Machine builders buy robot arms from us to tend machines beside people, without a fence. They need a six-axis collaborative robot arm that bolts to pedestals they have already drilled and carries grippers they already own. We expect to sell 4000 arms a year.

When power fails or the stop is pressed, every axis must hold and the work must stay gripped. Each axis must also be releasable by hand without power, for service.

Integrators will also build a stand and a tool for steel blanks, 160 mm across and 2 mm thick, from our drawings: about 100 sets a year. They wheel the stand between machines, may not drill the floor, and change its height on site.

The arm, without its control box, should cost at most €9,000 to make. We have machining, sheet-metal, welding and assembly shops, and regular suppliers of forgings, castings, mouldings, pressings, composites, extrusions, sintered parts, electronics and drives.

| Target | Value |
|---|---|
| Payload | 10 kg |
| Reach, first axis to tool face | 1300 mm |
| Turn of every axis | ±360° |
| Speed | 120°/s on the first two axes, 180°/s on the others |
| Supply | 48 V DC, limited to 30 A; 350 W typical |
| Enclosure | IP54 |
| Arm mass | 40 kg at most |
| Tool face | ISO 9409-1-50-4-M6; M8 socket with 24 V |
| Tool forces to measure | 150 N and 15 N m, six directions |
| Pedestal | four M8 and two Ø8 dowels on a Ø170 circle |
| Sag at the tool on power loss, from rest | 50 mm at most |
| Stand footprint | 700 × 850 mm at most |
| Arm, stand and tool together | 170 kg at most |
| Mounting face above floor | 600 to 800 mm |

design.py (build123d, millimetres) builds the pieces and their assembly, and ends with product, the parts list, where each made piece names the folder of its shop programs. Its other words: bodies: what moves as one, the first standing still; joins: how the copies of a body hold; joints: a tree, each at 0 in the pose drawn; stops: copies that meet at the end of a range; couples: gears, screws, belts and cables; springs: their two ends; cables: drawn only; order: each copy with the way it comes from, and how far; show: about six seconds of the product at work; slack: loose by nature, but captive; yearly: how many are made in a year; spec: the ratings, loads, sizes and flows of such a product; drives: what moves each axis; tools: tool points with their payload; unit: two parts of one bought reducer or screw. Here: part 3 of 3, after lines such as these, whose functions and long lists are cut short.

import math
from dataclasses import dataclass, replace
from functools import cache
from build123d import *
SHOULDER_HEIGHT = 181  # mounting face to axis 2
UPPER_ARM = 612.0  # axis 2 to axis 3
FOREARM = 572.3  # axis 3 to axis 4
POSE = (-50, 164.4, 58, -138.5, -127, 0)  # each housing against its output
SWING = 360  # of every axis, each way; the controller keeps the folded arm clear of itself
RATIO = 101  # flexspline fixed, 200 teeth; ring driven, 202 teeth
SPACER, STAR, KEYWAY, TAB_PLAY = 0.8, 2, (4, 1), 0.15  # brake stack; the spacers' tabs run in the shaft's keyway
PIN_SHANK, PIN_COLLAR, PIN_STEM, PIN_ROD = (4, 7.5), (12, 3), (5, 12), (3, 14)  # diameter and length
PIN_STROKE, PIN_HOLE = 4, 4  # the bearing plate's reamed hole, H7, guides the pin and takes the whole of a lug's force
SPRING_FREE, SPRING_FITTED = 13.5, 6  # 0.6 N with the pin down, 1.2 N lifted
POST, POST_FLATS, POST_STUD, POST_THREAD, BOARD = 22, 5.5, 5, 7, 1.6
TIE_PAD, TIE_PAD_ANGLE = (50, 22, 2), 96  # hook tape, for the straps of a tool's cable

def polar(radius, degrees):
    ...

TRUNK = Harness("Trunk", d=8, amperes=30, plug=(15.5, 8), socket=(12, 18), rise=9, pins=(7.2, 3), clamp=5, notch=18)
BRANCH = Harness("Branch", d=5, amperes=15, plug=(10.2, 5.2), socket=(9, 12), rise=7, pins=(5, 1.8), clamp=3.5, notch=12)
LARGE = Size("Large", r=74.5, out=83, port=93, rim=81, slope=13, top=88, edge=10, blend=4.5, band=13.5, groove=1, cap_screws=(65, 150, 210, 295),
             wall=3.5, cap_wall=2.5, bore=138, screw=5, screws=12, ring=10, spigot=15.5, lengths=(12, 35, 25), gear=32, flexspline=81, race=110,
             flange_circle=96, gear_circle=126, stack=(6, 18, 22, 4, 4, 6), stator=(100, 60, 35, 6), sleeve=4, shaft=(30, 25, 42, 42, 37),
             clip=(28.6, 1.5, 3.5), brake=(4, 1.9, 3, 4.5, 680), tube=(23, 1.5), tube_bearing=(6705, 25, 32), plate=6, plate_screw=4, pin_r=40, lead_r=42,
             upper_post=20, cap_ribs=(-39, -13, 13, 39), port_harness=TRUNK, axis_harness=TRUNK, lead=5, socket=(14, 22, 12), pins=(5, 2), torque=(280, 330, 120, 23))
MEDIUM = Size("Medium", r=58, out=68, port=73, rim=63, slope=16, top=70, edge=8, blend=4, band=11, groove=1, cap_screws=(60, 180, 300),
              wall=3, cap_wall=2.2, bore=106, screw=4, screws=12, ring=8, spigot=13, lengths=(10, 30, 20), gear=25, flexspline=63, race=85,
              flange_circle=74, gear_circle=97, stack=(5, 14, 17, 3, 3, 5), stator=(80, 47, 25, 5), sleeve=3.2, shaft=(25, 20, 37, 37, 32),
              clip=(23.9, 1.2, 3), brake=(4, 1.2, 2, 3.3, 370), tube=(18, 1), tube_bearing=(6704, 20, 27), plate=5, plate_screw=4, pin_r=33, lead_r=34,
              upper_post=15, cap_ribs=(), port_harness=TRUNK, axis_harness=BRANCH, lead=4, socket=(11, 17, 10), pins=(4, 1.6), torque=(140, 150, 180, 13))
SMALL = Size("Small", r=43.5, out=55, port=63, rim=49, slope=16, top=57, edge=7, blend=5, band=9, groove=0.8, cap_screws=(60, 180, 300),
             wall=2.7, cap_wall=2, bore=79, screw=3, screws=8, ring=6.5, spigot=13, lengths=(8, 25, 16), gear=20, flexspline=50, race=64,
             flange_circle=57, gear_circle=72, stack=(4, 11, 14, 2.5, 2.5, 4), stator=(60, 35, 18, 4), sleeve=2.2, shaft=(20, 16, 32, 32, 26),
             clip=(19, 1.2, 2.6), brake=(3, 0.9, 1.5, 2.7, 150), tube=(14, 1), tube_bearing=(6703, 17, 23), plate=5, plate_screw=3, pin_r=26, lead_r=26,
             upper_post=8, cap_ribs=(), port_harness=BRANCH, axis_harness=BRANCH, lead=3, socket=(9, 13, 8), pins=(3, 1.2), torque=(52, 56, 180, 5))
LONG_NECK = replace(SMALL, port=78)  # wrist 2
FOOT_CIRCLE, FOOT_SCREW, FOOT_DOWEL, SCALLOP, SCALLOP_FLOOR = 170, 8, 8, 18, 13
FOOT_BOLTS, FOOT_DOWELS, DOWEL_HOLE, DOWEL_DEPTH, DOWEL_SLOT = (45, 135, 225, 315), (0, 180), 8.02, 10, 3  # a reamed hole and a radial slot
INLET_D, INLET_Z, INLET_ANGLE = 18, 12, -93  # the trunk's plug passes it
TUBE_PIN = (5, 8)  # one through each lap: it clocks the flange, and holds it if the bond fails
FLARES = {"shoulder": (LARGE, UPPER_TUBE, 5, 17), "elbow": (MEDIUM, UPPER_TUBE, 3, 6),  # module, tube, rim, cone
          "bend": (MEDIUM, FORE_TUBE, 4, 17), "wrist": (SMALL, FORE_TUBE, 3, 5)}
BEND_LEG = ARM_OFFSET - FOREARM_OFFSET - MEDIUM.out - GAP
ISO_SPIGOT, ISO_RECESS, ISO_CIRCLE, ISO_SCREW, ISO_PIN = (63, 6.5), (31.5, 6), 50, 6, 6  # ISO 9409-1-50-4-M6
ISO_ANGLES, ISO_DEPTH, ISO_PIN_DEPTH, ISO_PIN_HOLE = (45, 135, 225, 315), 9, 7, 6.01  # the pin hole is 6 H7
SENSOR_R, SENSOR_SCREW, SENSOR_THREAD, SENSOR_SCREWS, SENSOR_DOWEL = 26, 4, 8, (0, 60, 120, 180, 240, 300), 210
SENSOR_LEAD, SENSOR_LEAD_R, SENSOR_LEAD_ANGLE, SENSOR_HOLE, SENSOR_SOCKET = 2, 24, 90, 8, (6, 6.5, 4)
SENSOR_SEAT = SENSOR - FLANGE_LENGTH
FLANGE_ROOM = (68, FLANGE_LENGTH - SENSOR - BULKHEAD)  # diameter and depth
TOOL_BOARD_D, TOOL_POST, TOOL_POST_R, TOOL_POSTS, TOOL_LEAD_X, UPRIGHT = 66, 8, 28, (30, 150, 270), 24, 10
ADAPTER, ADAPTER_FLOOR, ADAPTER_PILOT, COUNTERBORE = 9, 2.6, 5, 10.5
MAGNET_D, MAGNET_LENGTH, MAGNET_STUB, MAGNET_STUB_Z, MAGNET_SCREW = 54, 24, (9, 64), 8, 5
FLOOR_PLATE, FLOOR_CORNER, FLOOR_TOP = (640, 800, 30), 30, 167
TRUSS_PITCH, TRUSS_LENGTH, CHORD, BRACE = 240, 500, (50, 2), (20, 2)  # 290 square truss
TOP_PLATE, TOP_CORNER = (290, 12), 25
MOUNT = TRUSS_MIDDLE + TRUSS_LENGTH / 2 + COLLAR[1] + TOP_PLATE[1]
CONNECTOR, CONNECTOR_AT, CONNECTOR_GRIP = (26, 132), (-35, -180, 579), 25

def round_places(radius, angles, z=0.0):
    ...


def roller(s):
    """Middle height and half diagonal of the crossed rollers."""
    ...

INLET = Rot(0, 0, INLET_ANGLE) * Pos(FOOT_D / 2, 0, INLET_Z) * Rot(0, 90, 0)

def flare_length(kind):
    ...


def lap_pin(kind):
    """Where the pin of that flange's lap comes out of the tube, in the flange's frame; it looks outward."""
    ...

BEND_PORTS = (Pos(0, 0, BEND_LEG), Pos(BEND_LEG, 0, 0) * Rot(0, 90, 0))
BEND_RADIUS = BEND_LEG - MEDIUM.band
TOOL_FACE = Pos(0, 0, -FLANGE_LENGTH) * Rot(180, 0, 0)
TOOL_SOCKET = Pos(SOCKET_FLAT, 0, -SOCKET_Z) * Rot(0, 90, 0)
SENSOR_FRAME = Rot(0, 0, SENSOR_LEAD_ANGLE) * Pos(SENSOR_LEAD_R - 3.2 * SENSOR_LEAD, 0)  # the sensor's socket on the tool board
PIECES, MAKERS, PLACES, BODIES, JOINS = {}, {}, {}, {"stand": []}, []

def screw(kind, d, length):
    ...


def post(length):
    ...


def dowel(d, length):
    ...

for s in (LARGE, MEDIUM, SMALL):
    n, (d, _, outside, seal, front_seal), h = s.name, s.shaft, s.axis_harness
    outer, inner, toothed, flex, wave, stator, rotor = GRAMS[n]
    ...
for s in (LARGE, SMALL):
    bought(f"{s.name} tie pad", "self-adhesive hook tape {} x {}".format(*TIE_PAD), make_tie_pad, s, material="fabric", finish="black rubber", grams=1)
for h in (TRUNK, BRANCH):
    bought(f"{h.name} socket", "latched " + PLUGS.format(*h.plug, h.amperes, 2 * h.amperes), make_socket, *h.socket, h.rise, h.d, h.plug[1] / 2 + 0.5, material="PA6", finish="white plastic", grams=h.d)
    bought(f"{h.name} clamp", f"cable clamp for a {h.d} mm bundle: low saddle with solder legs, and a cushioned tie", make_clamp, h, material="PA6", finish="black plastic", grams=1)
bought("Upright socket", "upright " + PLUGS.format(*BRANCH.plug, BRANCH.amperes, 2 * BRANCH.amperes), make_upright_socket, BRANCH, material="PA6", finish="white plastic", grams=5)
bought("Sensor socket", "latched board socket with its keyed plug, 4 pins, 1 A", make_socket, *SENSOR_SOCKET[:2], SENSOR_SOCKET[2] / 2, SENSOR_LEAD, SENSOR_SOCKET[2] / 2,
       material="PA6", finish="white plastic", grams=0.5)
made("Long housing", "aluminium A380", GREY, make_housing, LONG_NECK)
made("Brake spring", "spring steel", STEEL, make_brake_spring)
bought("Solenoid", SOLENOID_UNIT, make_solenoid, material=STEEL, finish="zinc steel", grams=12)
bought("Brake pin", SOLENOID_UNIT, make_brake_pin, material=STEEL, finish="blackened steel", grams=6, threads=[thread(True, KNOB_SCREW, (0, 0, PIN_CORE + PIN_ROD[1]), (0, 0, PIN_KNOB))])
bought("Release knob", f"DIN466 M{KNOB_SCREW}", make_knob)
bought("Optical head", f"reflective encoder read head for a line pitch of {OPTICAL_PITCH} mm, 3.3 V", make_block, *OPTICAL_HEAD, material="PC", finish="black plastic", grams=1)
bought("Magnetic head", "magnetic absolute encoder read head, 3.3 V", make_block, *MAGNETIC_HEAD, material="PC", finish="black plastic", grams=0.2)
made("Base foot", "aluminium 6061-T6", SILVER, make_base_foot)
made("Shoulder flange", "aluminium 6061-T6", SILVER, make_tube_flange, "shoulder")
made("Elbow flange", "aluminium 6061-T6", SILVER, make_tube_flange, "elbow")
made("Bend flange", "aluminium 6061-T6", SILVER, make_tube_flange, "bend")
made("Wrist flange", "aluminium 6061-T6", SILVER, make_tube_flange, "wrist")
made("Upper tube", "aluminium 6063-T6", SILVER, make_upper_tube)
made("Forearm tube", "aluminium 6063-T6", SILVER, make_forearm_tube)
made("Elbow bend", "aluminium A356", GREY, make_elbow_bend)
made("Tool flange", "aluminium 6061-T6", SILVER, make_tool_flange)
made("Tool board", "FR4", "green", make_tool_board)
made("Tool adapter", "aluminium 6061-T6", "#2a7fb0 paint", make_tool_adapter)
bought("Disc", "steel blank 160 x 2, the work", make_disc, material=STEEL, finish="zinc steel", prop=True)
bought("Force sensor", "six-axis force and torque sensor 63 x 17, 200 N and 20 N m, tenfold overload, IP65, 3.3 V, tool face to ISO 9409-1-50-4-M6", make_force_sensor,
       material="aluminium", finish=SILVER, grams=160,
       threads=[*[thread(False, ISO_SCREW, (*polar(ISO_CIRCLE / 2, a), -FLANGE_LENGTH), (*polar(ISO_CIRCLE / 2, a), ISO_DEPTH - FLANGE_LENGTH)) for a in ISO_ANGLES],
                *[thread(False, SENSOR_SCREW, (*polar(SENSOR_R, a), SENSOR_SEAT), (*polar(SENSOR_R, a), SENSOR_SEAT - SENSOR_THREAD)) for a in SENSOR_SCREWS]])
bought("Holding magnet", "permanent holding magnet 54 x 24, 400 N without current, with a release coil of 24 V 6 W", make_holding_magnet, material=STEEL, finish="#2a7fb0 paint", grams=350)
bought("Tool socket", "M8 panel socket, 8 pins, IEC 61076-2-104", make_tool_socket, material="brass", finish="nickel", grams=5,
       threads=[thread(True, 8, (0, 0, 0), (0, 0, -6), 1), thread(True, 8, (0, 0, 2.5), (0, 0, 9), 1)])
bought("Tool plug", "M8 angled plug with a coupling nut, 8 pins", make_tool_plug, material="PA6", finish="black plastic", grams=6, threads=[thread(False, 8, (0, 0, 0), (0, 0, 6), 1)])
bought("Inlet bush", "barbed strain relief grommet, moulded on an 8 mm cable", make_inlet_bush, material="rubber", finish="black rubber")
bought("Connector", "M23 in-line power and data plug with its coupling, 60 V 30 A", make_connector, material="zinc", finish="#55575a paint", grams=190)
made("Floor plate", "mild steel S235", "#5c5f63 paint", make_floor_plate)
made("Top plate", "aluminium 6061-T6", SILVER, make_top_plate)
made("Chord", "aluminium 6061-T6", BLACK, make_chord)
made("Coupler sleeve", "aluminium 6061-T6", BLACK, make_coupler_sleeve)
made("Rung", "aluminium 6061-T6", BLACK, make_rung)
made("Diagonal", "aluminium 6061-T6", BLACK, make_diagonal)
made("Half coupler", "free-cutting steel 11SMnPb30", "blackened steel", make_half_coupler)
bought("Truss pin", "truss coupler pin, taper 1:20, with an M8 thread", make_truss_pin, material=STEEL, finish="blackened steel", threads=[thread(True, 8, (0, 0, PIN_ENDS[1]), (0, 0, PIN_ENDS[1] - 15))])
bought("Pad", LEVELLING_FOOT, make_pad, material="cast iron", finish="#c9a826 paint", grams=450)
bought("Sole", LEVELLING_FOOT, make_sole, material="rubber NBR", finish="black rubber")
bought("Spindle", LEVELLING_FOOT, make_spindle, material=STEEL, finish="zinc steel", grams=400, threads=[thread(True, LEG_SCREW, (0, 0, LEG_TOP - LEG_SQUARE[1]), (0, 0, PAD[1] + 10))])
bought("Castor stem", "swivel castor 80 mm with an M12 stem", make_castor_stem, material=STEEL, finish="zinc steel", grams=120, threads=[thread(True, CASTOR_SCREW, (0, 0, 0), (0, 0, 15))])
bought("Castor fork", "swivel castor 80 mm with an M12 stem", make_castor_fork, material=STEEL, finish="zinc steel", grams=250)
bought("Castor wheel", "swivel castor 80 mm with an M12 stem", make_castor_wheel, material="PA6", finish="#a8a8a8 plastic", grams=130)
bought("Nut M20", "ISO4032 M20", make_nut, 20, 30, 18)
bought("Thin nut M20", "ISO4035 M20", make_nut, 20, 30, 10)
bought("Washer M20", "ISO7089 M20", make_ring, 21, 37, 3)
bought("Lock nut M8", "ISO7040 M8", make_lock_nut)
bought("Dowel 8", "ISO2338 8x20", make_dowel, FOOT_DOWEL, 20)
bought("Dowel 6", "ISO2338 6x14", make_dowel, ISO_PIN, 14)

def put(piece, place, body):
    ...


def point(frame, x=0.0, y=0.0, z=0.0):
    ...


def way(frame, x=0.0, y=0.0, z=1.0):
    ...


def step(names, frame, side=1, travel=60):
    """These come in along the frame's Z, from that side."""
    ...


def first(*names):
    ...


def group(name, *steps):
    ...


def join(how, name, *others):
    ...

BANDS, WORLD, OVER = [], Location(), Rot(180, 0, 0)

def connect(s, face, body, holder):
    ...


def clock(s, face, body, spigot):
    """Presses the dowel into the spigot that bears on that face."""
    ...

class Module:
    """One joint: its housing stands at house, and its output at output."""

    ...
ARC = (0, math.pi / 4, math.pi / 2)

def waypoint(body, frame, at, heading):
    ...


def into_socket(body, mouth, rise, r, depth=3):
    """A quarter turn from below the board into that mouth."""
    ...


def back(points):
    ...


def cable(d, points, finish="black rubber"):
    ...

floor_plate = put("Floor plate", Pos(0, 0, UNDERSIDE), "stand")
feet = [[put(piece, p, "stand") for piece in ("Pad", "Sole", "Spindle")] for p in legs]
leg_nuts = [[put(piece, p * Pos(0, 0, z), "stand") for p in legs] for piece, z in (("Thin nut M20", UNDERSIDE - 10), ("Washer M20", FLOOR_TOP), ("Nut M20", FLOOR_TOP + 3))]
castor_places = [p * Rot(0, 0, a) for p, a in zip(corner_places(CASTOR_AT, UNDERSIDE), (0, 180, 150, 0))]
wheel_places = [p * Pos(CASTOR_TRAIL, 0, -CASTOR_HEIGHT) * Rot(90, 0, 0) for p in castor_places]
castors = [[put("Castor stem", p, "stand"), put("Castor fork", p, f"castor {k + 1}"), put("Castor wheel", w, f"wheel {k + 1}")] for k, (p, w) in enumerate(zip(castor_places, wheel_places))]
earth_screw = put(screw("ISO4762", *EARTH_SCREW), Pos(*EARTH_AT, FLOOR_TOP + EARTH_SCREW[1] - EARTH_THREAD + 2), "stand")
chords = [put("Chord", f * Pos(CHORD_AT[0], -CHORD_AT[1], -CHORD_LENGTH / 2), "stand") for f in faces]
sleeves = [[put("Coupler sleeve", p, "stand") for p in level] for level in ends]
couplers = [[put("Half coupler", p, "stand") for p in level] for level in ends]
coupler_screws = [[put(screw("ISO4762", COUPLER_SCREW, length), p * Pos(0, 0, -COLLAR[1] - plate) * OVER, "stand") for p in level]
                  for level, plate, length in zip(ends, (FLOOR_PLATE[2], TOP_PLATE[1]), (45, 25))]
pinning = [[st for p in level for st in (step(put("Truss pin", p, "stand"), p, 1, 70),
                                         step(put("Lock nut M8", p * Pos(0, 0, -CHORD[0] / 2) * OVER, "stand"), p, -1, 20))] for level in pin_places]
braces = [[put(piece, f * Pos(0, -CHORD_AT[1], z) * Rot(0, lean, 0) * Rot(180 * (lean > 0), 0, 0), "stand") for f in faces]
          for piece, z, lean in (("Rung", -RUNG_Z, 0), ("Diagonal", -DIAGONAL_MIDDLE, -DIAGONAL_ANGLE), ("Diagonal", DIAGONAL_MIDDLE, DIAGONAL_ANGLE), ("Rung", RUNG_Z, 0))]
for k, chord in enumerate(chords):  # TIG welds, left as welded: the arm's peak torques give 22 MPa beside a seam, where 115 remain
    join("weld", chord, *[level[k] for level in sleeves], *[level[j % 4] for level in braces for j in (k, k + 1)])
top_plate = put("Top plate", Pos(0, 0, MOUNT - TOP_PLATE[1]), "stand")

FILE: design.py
dowels = [put("Dowel 8", p, "stand") for p in round_places(FOOT_CIRCLE / 2, FOOT_DOWELS, MOUNT - TOP_PLATE[1])]
join("press", top_plate, *dowels)

FOOT = Pos(0, 0, MOUNT)
foot, bush = put("Base foot", FOOT, "stand"), put("Inlet bush", FOOT * INLET, "stand")
foot_screws = [put(screw("ISO4762", FOOT_SCREW, 25), FOOT * p, "stand") for p in round_places(FOOT_CIRCLE / 2, FOOT_BOLTS, SCALLOP_FLOOR)]
join("press", bush, foot)
connector = put("Connector", Pos(*CONNECTOR_AT), "connector")


# ---------------------------------------------------------------- the arm
def turned(frame, k):
    return frame * Rot(0, 0, POSE[k])


def next_housing(module, s):
    """The housing whose port sits on this module's output."""
    return module.mate * Pos(0, 0, -s.port) * Rot(0, -90, 0)


BASE = Pos(0, 0, MOUNT + SHOULDER_HEIGHT)
base = Module("base", LARGE, turned(BASE, 0), BASE, "shoulder", "stand")
SHOULDER = base.port * Pos(0, 0, -LARGE.z_mate)
shoulder = Module("shoulder", LARGE, turned(SHOULDER, 1), SHOULDER, "upper arm", "shoulder")
ELBOW = shoulder.house * Pos(UPPER_ARM, 0, 0) * Rot(0, 0, 180)
elbow = Module("elbow", MEDIUM, ELBOW, turned(ELBOW, 2), "upper arm", "forearm")
BEND = elbow.mate * Pos(0, 0, -BEND_LEG)
WRIST_1 = BEND * Pos(FOREARM, 0, 0) * Rot(0, 180, 0)
wrist_1 = Module("wrist 1", SMALL, WRIST_1, turned(WRIST_1, 3), "forearm", "wrist 1")
WRIST_2 = next_housing(wrist_1, LONG_NECK)
wrist_2 = Module("wrist 2", LONG_NECK, WRIST_2, turned(WRIST_2, 4), "wrist 1", "wrist 2", "Long housing")
WRIST_3 = next_housing(wrist_2, SMALL)
wrist_3 = Module("wrist 3", SMALL, WRIST_3, turned(WRIST_3, 5), "wrist 2", "flange")
MODULES = (base, shoulder, elbow, wrist_1, wrist_2, wrist_3)
bend = put("Elbow bend", BEND, "forearm")
BEND_END = BEND * BEND_PORTS[1]


def arm_tube(body, piece, *ends):
    """A tube with its two flanges, bonded with epoxy. They cure in a jig that holds both spigots in line, and the pins clock them."""
    (near, near_face), _ = ends
    tube = put(piece, near_face * Pos(0, 0, flare_length(near)), body)
    steps = [first(tube)]
    for kind, face in ends:
        place = face * lap_pin(kind) * Pos(0, 0, -TUBE_PIN[1] - 0.1)
        flange, pin = put(f"{kind.title()} flange", face, body), put(dowel(*TUBE_PIN), place, body)
        join("glue", tube, flange)
        join("press", tube, pin)
        steps += [step(flange, face, -1), step(pin, place, travel=20), clock(FLARES[kind][0], face, body, flange)]
    return group(f"{body} tube", *steps)


upper_link = arm_tube("upper arm", "Upper tube", ("shoulder", shoulder.port), ("elbow", elbow.port))
fore_link = arm_tube("forearm", "Forearm tube", ("bend", BEND_END), ("wrist", wrist_1.port))
tie_pads = []
for m, z in ((shoulder, -4), (wrist_2, -11)):
    place = m.house * Rot(0, 0, TIE_PAD_ANGLE) * Pos(0, 0, z)
    pad = put(f"{m.s.name} tie pad", place, m.fixed)
    join("glue", pad, m.housing)
    tie_pads.append(step(pad, place * Rot(0, 90, 0), travel=20))

# ---------------------------------------------------------------- flange and tool
FLANGE = wrist_3.mate
FACE, TOOL_BOARD = FLANGE * TOOL_FACE, FLANGE * Pos(0, 0, TOOL_POST - FLANGE_ROOM[1])
tool_flange, tool_board = put("Tool flange", FLANGE, "flange"), put("Tool board", TOOL_BOARD, "flange")
tool_posts = [put(post(TOOL_POST), FLANGE * p, "flange") for p in round_places(TOOL_POST_R, TOOL_POSTS, -FLANGE_ROOM[1])]
tool_board_screws = [put(screw("ISO7380", 3, 6), TOOL_BOARD * p, "flange") for p in round_places(TOOL_POST_R, TOOL_POSTS, BOARD)]
sensor, sensor_dowel = put("Force sensor", FLANGE, "flange"), put(dowel(*SMALL.dowel), FLANGE * Pos(*polar(SENSOR_R, SENSOR_DOWEL), SENSOR_SEAT - SMALL.dowel[0]), "flange")
sensor_screws = [put(screw("ISO4762", SENSOR_SCREW, 12), FLANGE * p, "flange") for p in round_places(SENSOR_R, SENSOR_SCREWS, -FLANGE_ROOM[1])]
TOOL_PARTS = TOOL_BOARD * Pos(0, 0, BOARD)
board_sockets = [put("Upright socket", TOOL_PARTS, "flange"), put("Sensor socket", TOOL_PARTS * SENSOR_FRAME, "flange")]
PLUG = FLANGE * TOOL_SOCKET * Pos(0, 0, 3)
tool_socket, tool_plug = put("Tool socket", FLANGE * TOOL_SOCKET, "flange"), put("Tool plug", PLUG, "flange")
adapter, tool_dowel = put("Tool adapter", FACE, "flange"), put("Dowel 6", FACE * Pos(ISO_CIRCLE / 2, 0, -6), "flange")
adapter_screws = [put(screw("ISO4762", ISO_SCREW, 10), FACE * p, "flange") for p in round_places(ISO_CIRCLE / 2, ISO_ANGLES, ADAPTER_FLOOR)]
MAGNET = FACE * Pos(0, 0, ADAPTER)
magnet, magnet_screw = put("Holding magnet", MAGNET, "flange"), put(screw("ISO4762", MAGNET_SCREW, 25), MAGNET * Pos(0, 0, MAGNET_LENGTH - 7), "flange")
disc = put("Disc", MAGNET * Pos(0, 0, MAGNET_LENGTH), "flange")
join("solder", tool_board, *board_sockets)
join("press", sensor_dowel, tool_flange)
join("press", tool_dowel, adapter)
join("magnet", disc, magnet)

# The arm's screws are class 12.9 or 10.9 and go in with medium threadlocker; brim, end plate, spigots and the sensor's base get liquid gasket.
# The dowels let each port go together one way only, and a module's zero, measured against them on the bench, is stored on its board.
# Each harness comes finished and tested: its plugs pass the wire tube, the notches and the foot's inlet, and the slit grommet and bush go on behind them.
# A clamp's tie is threaded through its saddle and drawn tight once the plugs have latched.
# The last one is plugged on the tool board first, and is drawn up through wrist 3 as the tool flange goes on.
ORDER = [
    first(*feet[0]), *[step(unit, WORLD) for unit in feet[1:]], step(leg_nuts[0], WORLD, 1, 80),
    group("floor", first(floor_plate), *[step(castor, WORLD, -1, 30) for castor in castors], step(couplers[0], WORLD), step(coupler_screws[0], WORLD, -1), step(earth_screw, WORLD)),
    step("@floor", WORLD, 1, 200), step(leg_nuts[1], WORLD), step(leg_nuts[2], WORLD),
    group("truss", first(*chords), step(sleeves[0], WORLD, -1), step(sleeves[1], WORLD), *[step(level, WORLD, 1, TRUSS_LENGTH) for level in braces]),
    step("@truss", WORLD), *pinning[0], step(couplers[1], WORLD), *pinning[1],
    group("top", first(top_plate), step(dowels, WORLD)), step("@top", WORLD), step(coupler_screws[1], WORLD),
    step(foot, WORLD), step(foot_screws, WORLD, 1, 100), step(bush, FOOT * INLET, 1, 40), step(connector, WORLD, -1, 40),
    base.build, step("@base module", base.house), *connect(LARGE, base.mate, "stand", foot),
    shoulder.build, step("@shoulder module", shoulder.house), *connect(LARGE, base.port, "shoulder", base.housing),
    upper_link, step("@upper arm tube", shoulder.port), *connect(LARGE, shoulder.port, "upper arm", shoulder.housing),
    elbow.build, step("@elbow module", elbow.port, -1), *connect(MEDIUM, elbow.port, "upper arm", elbow.housing),
    step(bend, elbow.house, -1), *connect(MEDIUM, elbow.mate, "forearm", bend),
    fore_link, step("@forearm tube", BEND_END), *connect(MEDIUM, BEND_END, "forearm", bend),
    *[st for m in (wrist_1, wrist_2, wrist_3) for st in (m.build, step(f"@{m.name} module", m.port, -1), *connect(SMALL, m.port, m.fixed, m.housing))],
    group("tool flange", first(tool_flange), step(sensor_dowel, FLANGE, -1), step(sensor, FLANGE, -1), step(sensor_screws, FLANGE), step(tool_posts, FLANGE),
          group("tool board", first(tool_board), step(board_sockets, FLANGE)), step("@tool board", FLANGE), step(tool_board_screws, FLANGE), step(tool_socket, PLUG)),
    step("@tool flange", FLANGE, -1), *connect(SMALL, FLANGE, "flange", tool_flange),
    # each band waits on a neck while its joint is screwed, and is then stretched over the screws into its groove
    *[{"put": [band], "in_place": "opened"} for band in BANDS], *[st for m in MODULES for st in m.close], *tie_pads,
    group("adapter", first(adapter), step(tool_dowel, FACE, -1)), step("@adapter", FACE), step(adapter_screws, FACE), step(magnet, FACE), step(magnet_screw, FACE), step(tool_plug, PLUG), step(disc, FACE),
]

# ---------------------------------------------------------------- cables
TOOL_END = [waypoint("flange", TOOL_PARTS, (0, 0, UPRIGHT - 3), (0, 0, -1))]
SENSOR_WAY = [waypoint("flange", FLANGE, (*polar(SENSOR_LEAD_R, SENSOR_LEAD_ANGLE), SENSOR_SEAT), (0, 0, 1)),
              *into_socket("flange", TOOL_PARTS * SENSOR_FRAME, SENSOR_SOCKET[2] / 2, 3.2 * SENSOR_LEAD)]
THROUGH_BEND = [waypoint("forearm", BEND, (BEND_RADIUS - BEND_RADIUS * math.cos(a), 0, BEND_RADIUS - BEND_RADIUS * math.sin(a)), (math.sin(a), 0, -math.cos(a))) for a in ARC[1:]]
INLET_BEND = 45
THROUGH_FOOT = [waypoint("stand", FOOT * Rot(0, 0, INLET_ANGLE), (INLET_BEND - INLET_BEND * math.sin(a), 0, INLET_Z + INLET_BEND - INLET_BEND * math.cos(a)), (-math.cos(a), 0, math.sin(a))) for a in ARC]
cx, cy, cz = CONNECTOR_AT
LEAD_IN = [*[waypoint("connector", WORLD, (cx, cy, z), (0, 0, 1)) for z in (cz - CONNECTOR_GRIP, cz)], waypoint("stand", WORLD, (-24, -176, MOUNT - 25), (0.2, 0.2, 1)),
           waypoint("stand", WORLD, (-10, -143, MOUNT + INLET_Z), (0.25, 1, 0.15)), waypoint("stand", FOOT * INLET, (0, 0, 12), (0, 0, -1))]
FLOOR_RUN = [waypoint("connector", WORLD, (cx, cy, cz - CONNECTOR[1] + z), (0, 0, -1)) for z in (CONNECTOR_GRIP, 0)] + [waypoint("stand", WORLD, at, heading) for at, heading in (
    ((cx, cy, cz - CONNECTOR[1] - 30), (0, 0, -1)), ((-46, -182, 310), (-0.2, 0, -1)), ((-100, -195, 212), (-1, -0.1, -0.9)),
    ((-215, -190, FLOOR_TOP + 6), (-1, 0, 0)), ((-330, -190, FLOOR_TOP + 6), (-1, 0, 0)))]
TOOL_LEAD = [waypoint("flange", frame, at, heading) for frame, at, heading in (
    (PLUG, (0, -16, 11.5), (0, -1, 0)), (FLANGE, (10, -58, -14), (-1, -0.3, 0.3)), (FLANGE, (-52, -58, 18), (-1, 0, 0.3)), (FLANGE, (-62, -62, -6), (0.7, 0, -1)),
    (FLANGE, (10, -66, -35), (1, 0, -0.45)), (FLANGE, (74, -32, -72), (0.6, 1, -0.3)), (MAGNET, (MAGNET_STUB[1], 0, MAGNET_STUB_Z), (-1, 0, 0)))]
SOCKET_LEAD = [waypoint("flange", FLANGE * TOOL_SOCKET, (0, 0, -6), (0, 0, -1)), waypoint("flange", TOOL_PARTS, (TOOL_LEAD_X, 0, 0), (0, 0, -1))]


@cache
def shape(piece):
    maker, sizes = MAKERS[piece]
    return maker(*sizes)


def copies(piece):
    return [shape(piece).moved(place) for place in PLACES[piece]]


if __name__ == "__main__":
    assembly = Compound(children=[
        *copies("Large housing"),  # Large housing
        *copies("Large cap"),  # Large cap
        *copies("Large gasket"),  # Large gasket
        *copies("Large output flange"),  # Large output flange
        *copies("Large end plate"),  # Large end plate
        *copies("Large motor shaft"),  # Large motor shaft
        *copies("Large bearing plate"),  # Large bearing plate
        *copies("Large brake star"),  # Large brake star
        *copies("Large brake spacer"),  # Large brake spacer
        *copies("Large disc hub"),  # Large disc hub
        *copies("Large ring hub"),  # Large ring hub
        *copies("Large wire tube"),  # Large wire tube
        *copies("Large slide ring"),  # Large slide ring
        *copies("Large band"),  # Large band
        *copies("Large drive board"),  # Large drive board
        *copies("Large outer race"),  # Large outer race
        *copies("Large inner race"),  # Large inner race
        *copies("Large toothed ring"),  # Large toothed ring
        *copies("Large flexspline"),  # Large flexspline
        *copies("Large wave generator"),  # Large wave generator
        *copies("Large stator"),  # Large stator
        *copies("Large rotor"),  # Large rotor
        *copies("Large bearing inner"),  # Large bearing inner
        *copies("Large bearing outer"),  # Large bearing outer
        *copies("Large tube bearing inner"),  # Large tube bearing inner
        *copies("Large tube bearing outer"),  # Large tube bearing outer
        *copies("Large front seal"),  # Large front seal
        *copies("Large shaft seal"),  # Large shaft seal
        *copies("Large output seal"),  # Large output seal
        *copies("Large circlip"),  # Large circlip
        *copies("Large bearing shim"),  # Large bearing shim
        *copies("Large wave spring"),  # Large wave spring
        *copies("Large wire grommet"),  # Large wire grommet
        *copies("Large tube bush"),  # Large tube bush
        *copies("Large lead grommet"),  # Large lead grommet
        *copies("Large code disc"),  # Large code disc
        *copies("Large magnet ring"),  # Large magnet ring
        *copies("Large socket"),  # Large socket
        *copies("Medium housing"),  # Medium housing
        *copies("Medium cap"),  # Medium cap
        *copies("Medium gasket"),  # Medium gasket
        *copies("Medium output flange"),  # Medium output flange
        *copies("Medium end plate"),  # Medium end plate
        *copies("Medium motor shaft"),  # Medium motor shaft
        *copies("Medium bearing plate"),  # Medium bearing plate
        *copies("Medium brake star"),  # Medium brake star
        *copies("Medium brake spacer"),  # Medium brake spacer
        *copies("Medium disc hub"),  # Medium disc hub
        *copies("Medium ring hub"),  # Medium ring hub
        *copies("Medium wire tube"),  # Medium wire tube
        *copies("Medium slide ring"),  # Medium slide ring
        *copies("Medium band"),  # Medium band
        *copies("Medium drive board"),  # Medium drive board
        *copies("Medium outer race"),  # Medium outer race
        *copies("Medium inner race"),  # Medium inner race
        *copies("Medium toothed ring"),  # Medium toothed ring
        *copies("Medium flexspline"),  # Medium flexspline
        *copies("Medium wave generator"),  # Medium wave generator
        *copies("Medium stator"),  # Medium stator
        *copies("Medium rotor"),  # Medium rotor
        *copies("Medium bearing inner"),  # Medium bearing inner
        *copies("Medium bearing outer"),  # Medium bearing outer
        *copies("Medium tube bearing inner"),  # Medium tube bearing inner
        *copies("Medium tube bearing outer"),  # Medium tube bearing outer
        *copies("Medium front seal"),  # Medium front seal
        *copies("Medium shaft seal"),  # Medium shaft seal
        *copies("Medium output seal"),  # Medium output seal
        *copies("Medium circlip"),  # Medium circlip
        *copies("Medium bearing shim"),  # Medium bearing shim
        *copies("Medium wave spring"),  # Medium wave spring
        *copies("Medium wire grommet"),  # Medium wire grommet
        *copies("Medium tube bush"),  # Medium tube bush
        *copies("Medium lead grommet"),  # Medium lead grommet
        *copies("Medium code disc"),  # Medium code disc
        *copies("Medium magnet ring"),  # Medium magnet ring
        *copies("Medium socket"),  # Medium socket
        *copies("Small housing"),  # Small housing
        *copies("Small cap"),  # Small cap
        *copies("Small gasket"),  # Small gasket
        *copies("Small output flange"),  # Small output flange
        *copies("Small end plate"),  # Small end plate
        *copies("Small motor shaft"),  # Small motor shaft
        *copies("Small bearing plate"),  # Small bearing plate
        *copies("Small brake star"),  # Small brake star
        *copies("Small brake spacer"),  # Small brake spacer
        *copies("Small disc hub"),  # Small disc hub
        *copies("Small ring hub"),  # Small ring hub
        *copies("Small wire tube"),  # Small wire tube
        *copies("Small slide ring"),  # Small slide ring
        *copies("Small band"),  # Small band
        *copies("Small drive board"),  # Small drive board
        *copies("Small outer race"),  # Small outer race
        *copies("Small inner race"),  # Small inner race
        *copies("Small toothed ring"),  # Small toothed ring
        *copies("Small flexspline"),  # Small flexspline
        *copies("Small wave generator"),  # Small wave generator
        *copies("Small stator"),  # Small stator
        *copies("Small rotor"),  # Small rotor
        *copies("Small bearing inner"),  # Small bearing inner
        *copies("Small bearing outer"),  # Small bearing outer
        *copies("Small tube bearing inner"),  # Small tube bearing inner
        *copies("Small tube bearing outer"),  # Small tube bearing outer

        *copies("Small front seal"),  # Small front seal
        *copies("Small shaft seal"),  # Small shaft seal
        *copies("Small output seal"),  # Small output seal
        *copies("Small circlip"),  # Small circlip
        *copies("Small bearing shim"),  # Small bearing shim
        *copies("Small wave spring"),  # Small wave spring
        *copies("Small wire grommet"),  # Small wire grommet
        *copies("Small tube bush"),  # Small tube bush
        *copies("Small lead grommet"),  # Small lead grommet
        *copies("Small code disc"),  # Small code disc
        *copies("Small magnet ring"),  # Small magnet ring
        *copies("Small socket"),  # Small socket
        *copies("Large tie pad"),  # Large tie pad
        *copies("Small tie pad"),  # Small tie pad
        *copies("Trunk socket"),  # Trunk socket
        *copies("Trunk clamp"),  # Trunk clamp
        *copies("Branch socket"),  # Branch socket
        *copies("Branch clamp"),  # Branch clamp
        *copies("Upright socket"),  # Upright socket
        *copies("Sensor socket"),  # Sensor socket
        *copies("Long housing"),  # Long housing
        *copies("Brake spring"),  # Brake spring
        *copies("Solenoid"),  # Solenoid
        *copies("Brake pin"),  # Brake pin
        *copies("Release knob"),  # Release knob
        *copies("Optical head"),  # Optical head
        *copies("Magnetic head"),  # Magnetic head
        *copies("Base foot"),  # Base foot
        *copies("Shoulder flange"),  # Shoulder flange
        *copies("Elbow flange"),  # Elbow flange
        *copies("Bend flange"),  # Bend flange
        *copies("Wrist flange"),  # Wrist flange
        *copies("Upper tube"),  # Upper tube
        *copies("Forearm tube"),  # Forearm tube
        *copies("Elbow bend"),  # Elbow bend
        *copies("Tool flange"),  # Tool flange
        *copies("Tool board"),  # Tool board
        *copies("Tool adapter"),  # Tool adapter
        *copies("Disc"),  # Disc
        *copies("Force sensor"),  # Force sensor
        *copies("Holding magnet"),  # Holding magnet
        *copies("Tool socket"),  # Tool socket
        *copies("Tool plug"),  # Tool plug
        *copies("Inlet bush"),  # Inlet bush
        *copies("Connector"),  # Connector
        *copies("Floor plate"),  # Floor plate
        *copies("Top plate"),  # Top plate
        *copies("Chord"),  # Chord
        *copies("Coupler sleeve"),  # Coupler sleeve
        *copies("Rung"),  # Rung
        *copies("Diagonal"),  # Diagonal
        *copies("Half coupler"),  # Half coupler
        *copies("Truss pin"),  # Truss pin
        *copies("Pad"),  # Pad
        *copies("Sole"),  # Sole
        *copies("Spindle"),  # Spindle
        *copies("Castor stem"),  # Castor stem
        *copies("Castor fork"),  # Castor fork
        *copies("Castor wheel"),  # Castor wheel
        *copies("Nut M20"),  # Nut M20
        *copies("Thin nut M20"),  # Thin nut M20
        *copies("Washer M20"),  # Washer M20
        *copies("Lock nut M8"),  # Lock nut M8
        *copies("Dowel 8"),  # Dowel 8
        *copies("Dowel 6"),  # Dowel 6
        *copies("Cap screw M8x45"),  # Cap screw M8x45
        *copies("Cap screw M10x45"),  # Cap screw M10x45
        *copies("Cap screw M10x25"),  # Cap screw M10x25
        *copies("Cap screw M8x25"),  # Cap screw M8x25
        *copies("Dowel 5x12"),  # Dowel 5x12
        *copies("Dowel 3x30"),  # Dowel 3x30
        *copies("Cap screw M5x35"),  # Cap screw M5x35
        *copies("Cap screw M5x25"),  # Cap screw M5x25
        *copies("Cap screw M4x12"),  # Cap screw M4x12
        *copies("Post 22"),  # Post 22
        *copies("Post 20"),  # Post 20
        *copies("Button screw M3x8"),  # Button screw M3x8
        *copies("Dowel 4x10"),  # Dowel 4x10
        *copies("Cap screw M4x30"),  # Cap screw M4x30
        *copies("Cap screw M4x20"),  # Cap screw M4x20
        *copies("Post 15"),  # Post 15
        *copies("Dowel 3x8"),  # Dowel 3x8
        *copies("Cap screw M3x25"),  # Cap screw M3x25
        *copies("Cap screw M3x16"),  # Cap screw M3x16
        *copies("Cap screw M3x10"),  # Cap screw M3x10
        *copies("Post 8"),  # Post 8
        *copies("Button screw M3x6"),  # Button screw M3x6
        *copies("Dowel 5x8"),  # Dowel 5x8
        *copies("Cap screw M6x10"),  # Cap screw M6x10
        *copies("Countersunk screw M5x12"),  # Countersunk screw M5x12
        *copies("Countersunk screw M4x10"),  # Countersunk screw M4x10
        *copies("Countersunk screw M3x8"),  # Countersunk screw M3x8
    ])


def axis_joints(m, housing_moves):
    """A module's joints: its axis, its rotor, the star that slips on it, and the brake pin, which is drawn lifted.
    The stars slip at 3.0, 1.4 and 0.47 N m: at least 1.7 times what arm and payload turn back through the gears, and within the gears' repeated peak.
    The motor backs a lug off the pin before the solenoid lifts it; without power, the knob under the cap does."""
    on, moves = (m.driven, m.fixed) if housing_moves else (m.fixed, m.driven)
    line = {"at": point(m.house, z=roller(m.s)[0]), "axis": way(m.house)}
    return [{"name": m.name, "type": "hinge", "on": on, "moves": moves, **line, "range": [-SWING, SWING]},
            {"name": f"{m.name} rotor", "type": "hinge", "on": m.fixed, "moves": f"{m.name} rotor", **line},
            {"name": f"{m.name} star", "type": "hinge", "on": f"{m.name} rotor", "moves": f"{m.name} star", "at": point(m.house, z=m.s.z_star + STAR / 2), "axis": way(m.house),
             "holds_by": [m.star, m.spacer]},
            {"name": f"{m.name} brake", "type": "slide", "on": m.fixed, "moves": f"{m.name} brake pin", "at": point(m.pin_place), "axis": way(m.house), "range": [-PIN_STROKE, 0]}]


product = {
    "name": "Six-axis collaborative robot arm, 10 kg, 1300 mm, on a truss stand",
    "yearly": 4000,  # of the arm; stand and tool are built by its users in far smaller numbers
    "pieces": PIECES,
    "bodies": BODIES,
    "joins": JOINS,
    "joints": [*[j for m in MODULES for j in axis_joints(m, m in (base, shoulder))],
               *[{"name": f"castor {k + 1}", "type": "hinge", "on": "stand", "moves": f"castor {k + 1}", "at": point(p, z=-14), "axis": way(p)} for k, p in enumerate(castor_places)],
               {"name": "connector", "type": "ball", "on": "stand", "moves": "connector", "at": list(CONNECTOR_AT), "axis": [0, 0, 1], "range": [-5, 5], "slack": True},  # it hangs free between two cables
               *[{"name": f"wheel {k + 1}", "type": "hinge", "on": f"castor {k + 1}", "moves": f"wheel {k + 1}", "at": point(p), "axis": way(p)} for k, p in enumerate(wheel_places)]],
    "couples": [{"follows": f"{m.name} rotor", "drive": m.name, "ratio": -RATIO if m in (base, shoulder) else RATIO,
                 "between": [m.wave, m.flexspline if m in (base, shoulder) else m.ring], "unit": True} for m in MODULES],
    "stops": [{"joint": f"{m.name} brake", "at": at, "between": [m.pin, other]} for m in MODULES for at, other in ((-PIN_STROKE, m.plate), (0, m.solenoid))],
    "springs": [{"copy": m.spring, "from": [f"{m.name} brake pin", point(m.pin_place, z=PIN_COLLAR[1])], "to": [m.fixed, point(m.pin_place, z=PIN_COLLAR[1] + SPRING_FITTED)]} for m in MODULES],
    "drives": [*[{"joint": m.name, "by": [m.stator, m.rotor], "rated": m.s.torque[0], "peak": m.s.torque[1], "speed": m.s.torque[2], "brake": True} for m in MODULES],
               *[{"joint": f"{m.name} brake", "by": [m.solenoid, m.pin], "rated": 1.5, "peak": 2, "speed": 200} for m in MODULES]],
    "tools": [{"on": sensor, "at": point(FACE), "payload_kg": 10}],
    # Rails: 48 V from the control box (left out), which limits it to 30 A, shares that among the axes and burns what they feed back.
    #   It runs by the connector and the trunk (30 A) to the elbow, and from fuse F1 there (15 A) by the branch (15 A) to the wrists and the tool.
    #   Each drive board steps it down to 3.3 V (processors, encoders, bus), the tool board to 24 V and 3.3 V: 1 A each at most.
    #   The main fuse and the earth are the control box's; the first cable is drawn as far as the floor plate's edge.
    #   The bus pair has a TVS array on every board, and a pull-down keeps each transceiver silent while its processor is in reset.
    #   A harness is a bundle of loose fine-stranded cores that takes the twist of two turns between grommet and clamp; it is drawn as one cable
    # Stop button: on the pendant (left out). The drives brake along their path; after 0.5 s at most, the control box's safety relay opens two lines of the harness.
    #   Stop line A, 48 V 1 A, is the only supply of each board's 12 V (gate drivers). Stop line B, 48 V 1 A, is the only supply of the solenoids, and gates ENABLE.
    #   A motor that feeds the rail can hold up neither. The rail itself stays on, and with it processors, encoders and the tool.
    # Motors: bridge Q1 to Q6 of their own board, by the motor lead; 23 A peak on axes 1 and 2, 13 A on axis 3, 5 A on the wrists.
    #   Each phase has a shunt and an amplifier that reads both ways. Both processors read all three, and either can drop ENABLE.
    # Brakes: each solenoid is soldered to its board, behind Q7 and Q8 in series, one for each processor; they pull in one after another.
    # Encoders: the read heads are soldered under the board, a magnetic one for each processor. Force sensor: by its lead to the tool board.
    # Holding magnet: it holds without current; output Q1 of the tool board feeds its release coil, by the M8 socket and the tool lead.
    "cables": [cable(TRUNK.d, FLOOR_RUN),
               cable(TRUNK.d, [*LEAD_IN, *THROUGH_FOOT, *base.to_axis_socket()]),
               cable(TRUNK.d, [*back(base.to_port_socket())[:-1], *shoulder.to_axis_socket()]),
               cable(TRUNK.d, [*back(shoulder.to_port_socket()), *elbow.to_port_socket()]),
               cable(BRANCH.d, [*back(elbow.to_axis_socket()), *THROUGH_BEND, *wrist_1.to_port_socket()]),
               cable(BRANCH.d, [*back(wrist_1.to_axis_socket()), *wrist_2.to_port_socket()]),
               cable(BRANCH.d, [*back(wrist_2.to_axis_socket()), *wrist_3.to_port_socket()]),
               cable(BRANCH.d, [*back(wrist_3.to_axis_socket()), *TOOL_END]),
               *[m.motor_lead() for m in MODULES], cable(SENSOR_LEAD, SENSOR_WAY), cable(2.4, SOCKET_LEAD), cable(4, TOOL_LEAD)],
    "order": ORDER,
    "show": [{"move": {"base": -10, "shoulder": -65, "elbow": 24, "wrist 1": -41, "wrist 2": 10}, "seconds": 1.5},
             {"move": {"base": -10, "shoulder": -10, "elbow": 45, "wrist 1": 35, "wrist 2": 60, "wrist 3": 90}, "seconds": 1},
             {"move": {"base": -110, "shoulder": -35, "elbow": 70, "wrist 1": 35, "wrist 2": -40, "wrist 3": 360}, "seconds": 2},
             {"move": {"base": 0, "shoulder": 0, "elbow": 0, "wrist 1": 0, "wrist 2": 0, "wrist 3": 0}, "seconds": 2}],
    # The stand is loose on the floor: on it, the controller holds axes 1 and 2 to 280 N m, and with the full load to 60 degrees a second.
    # Mass: the arm's 33.5 kg, and an estimated 132 kg for stand and tool.
    "spec": {"grams": 165500, "volts": 48, "watts": 350, "ip": 54, "mates": [[foot, f"PCD {FOOT_CIRCLE}"], [sensor, f"PCD {ISO_CIRCLE}"]]},
}
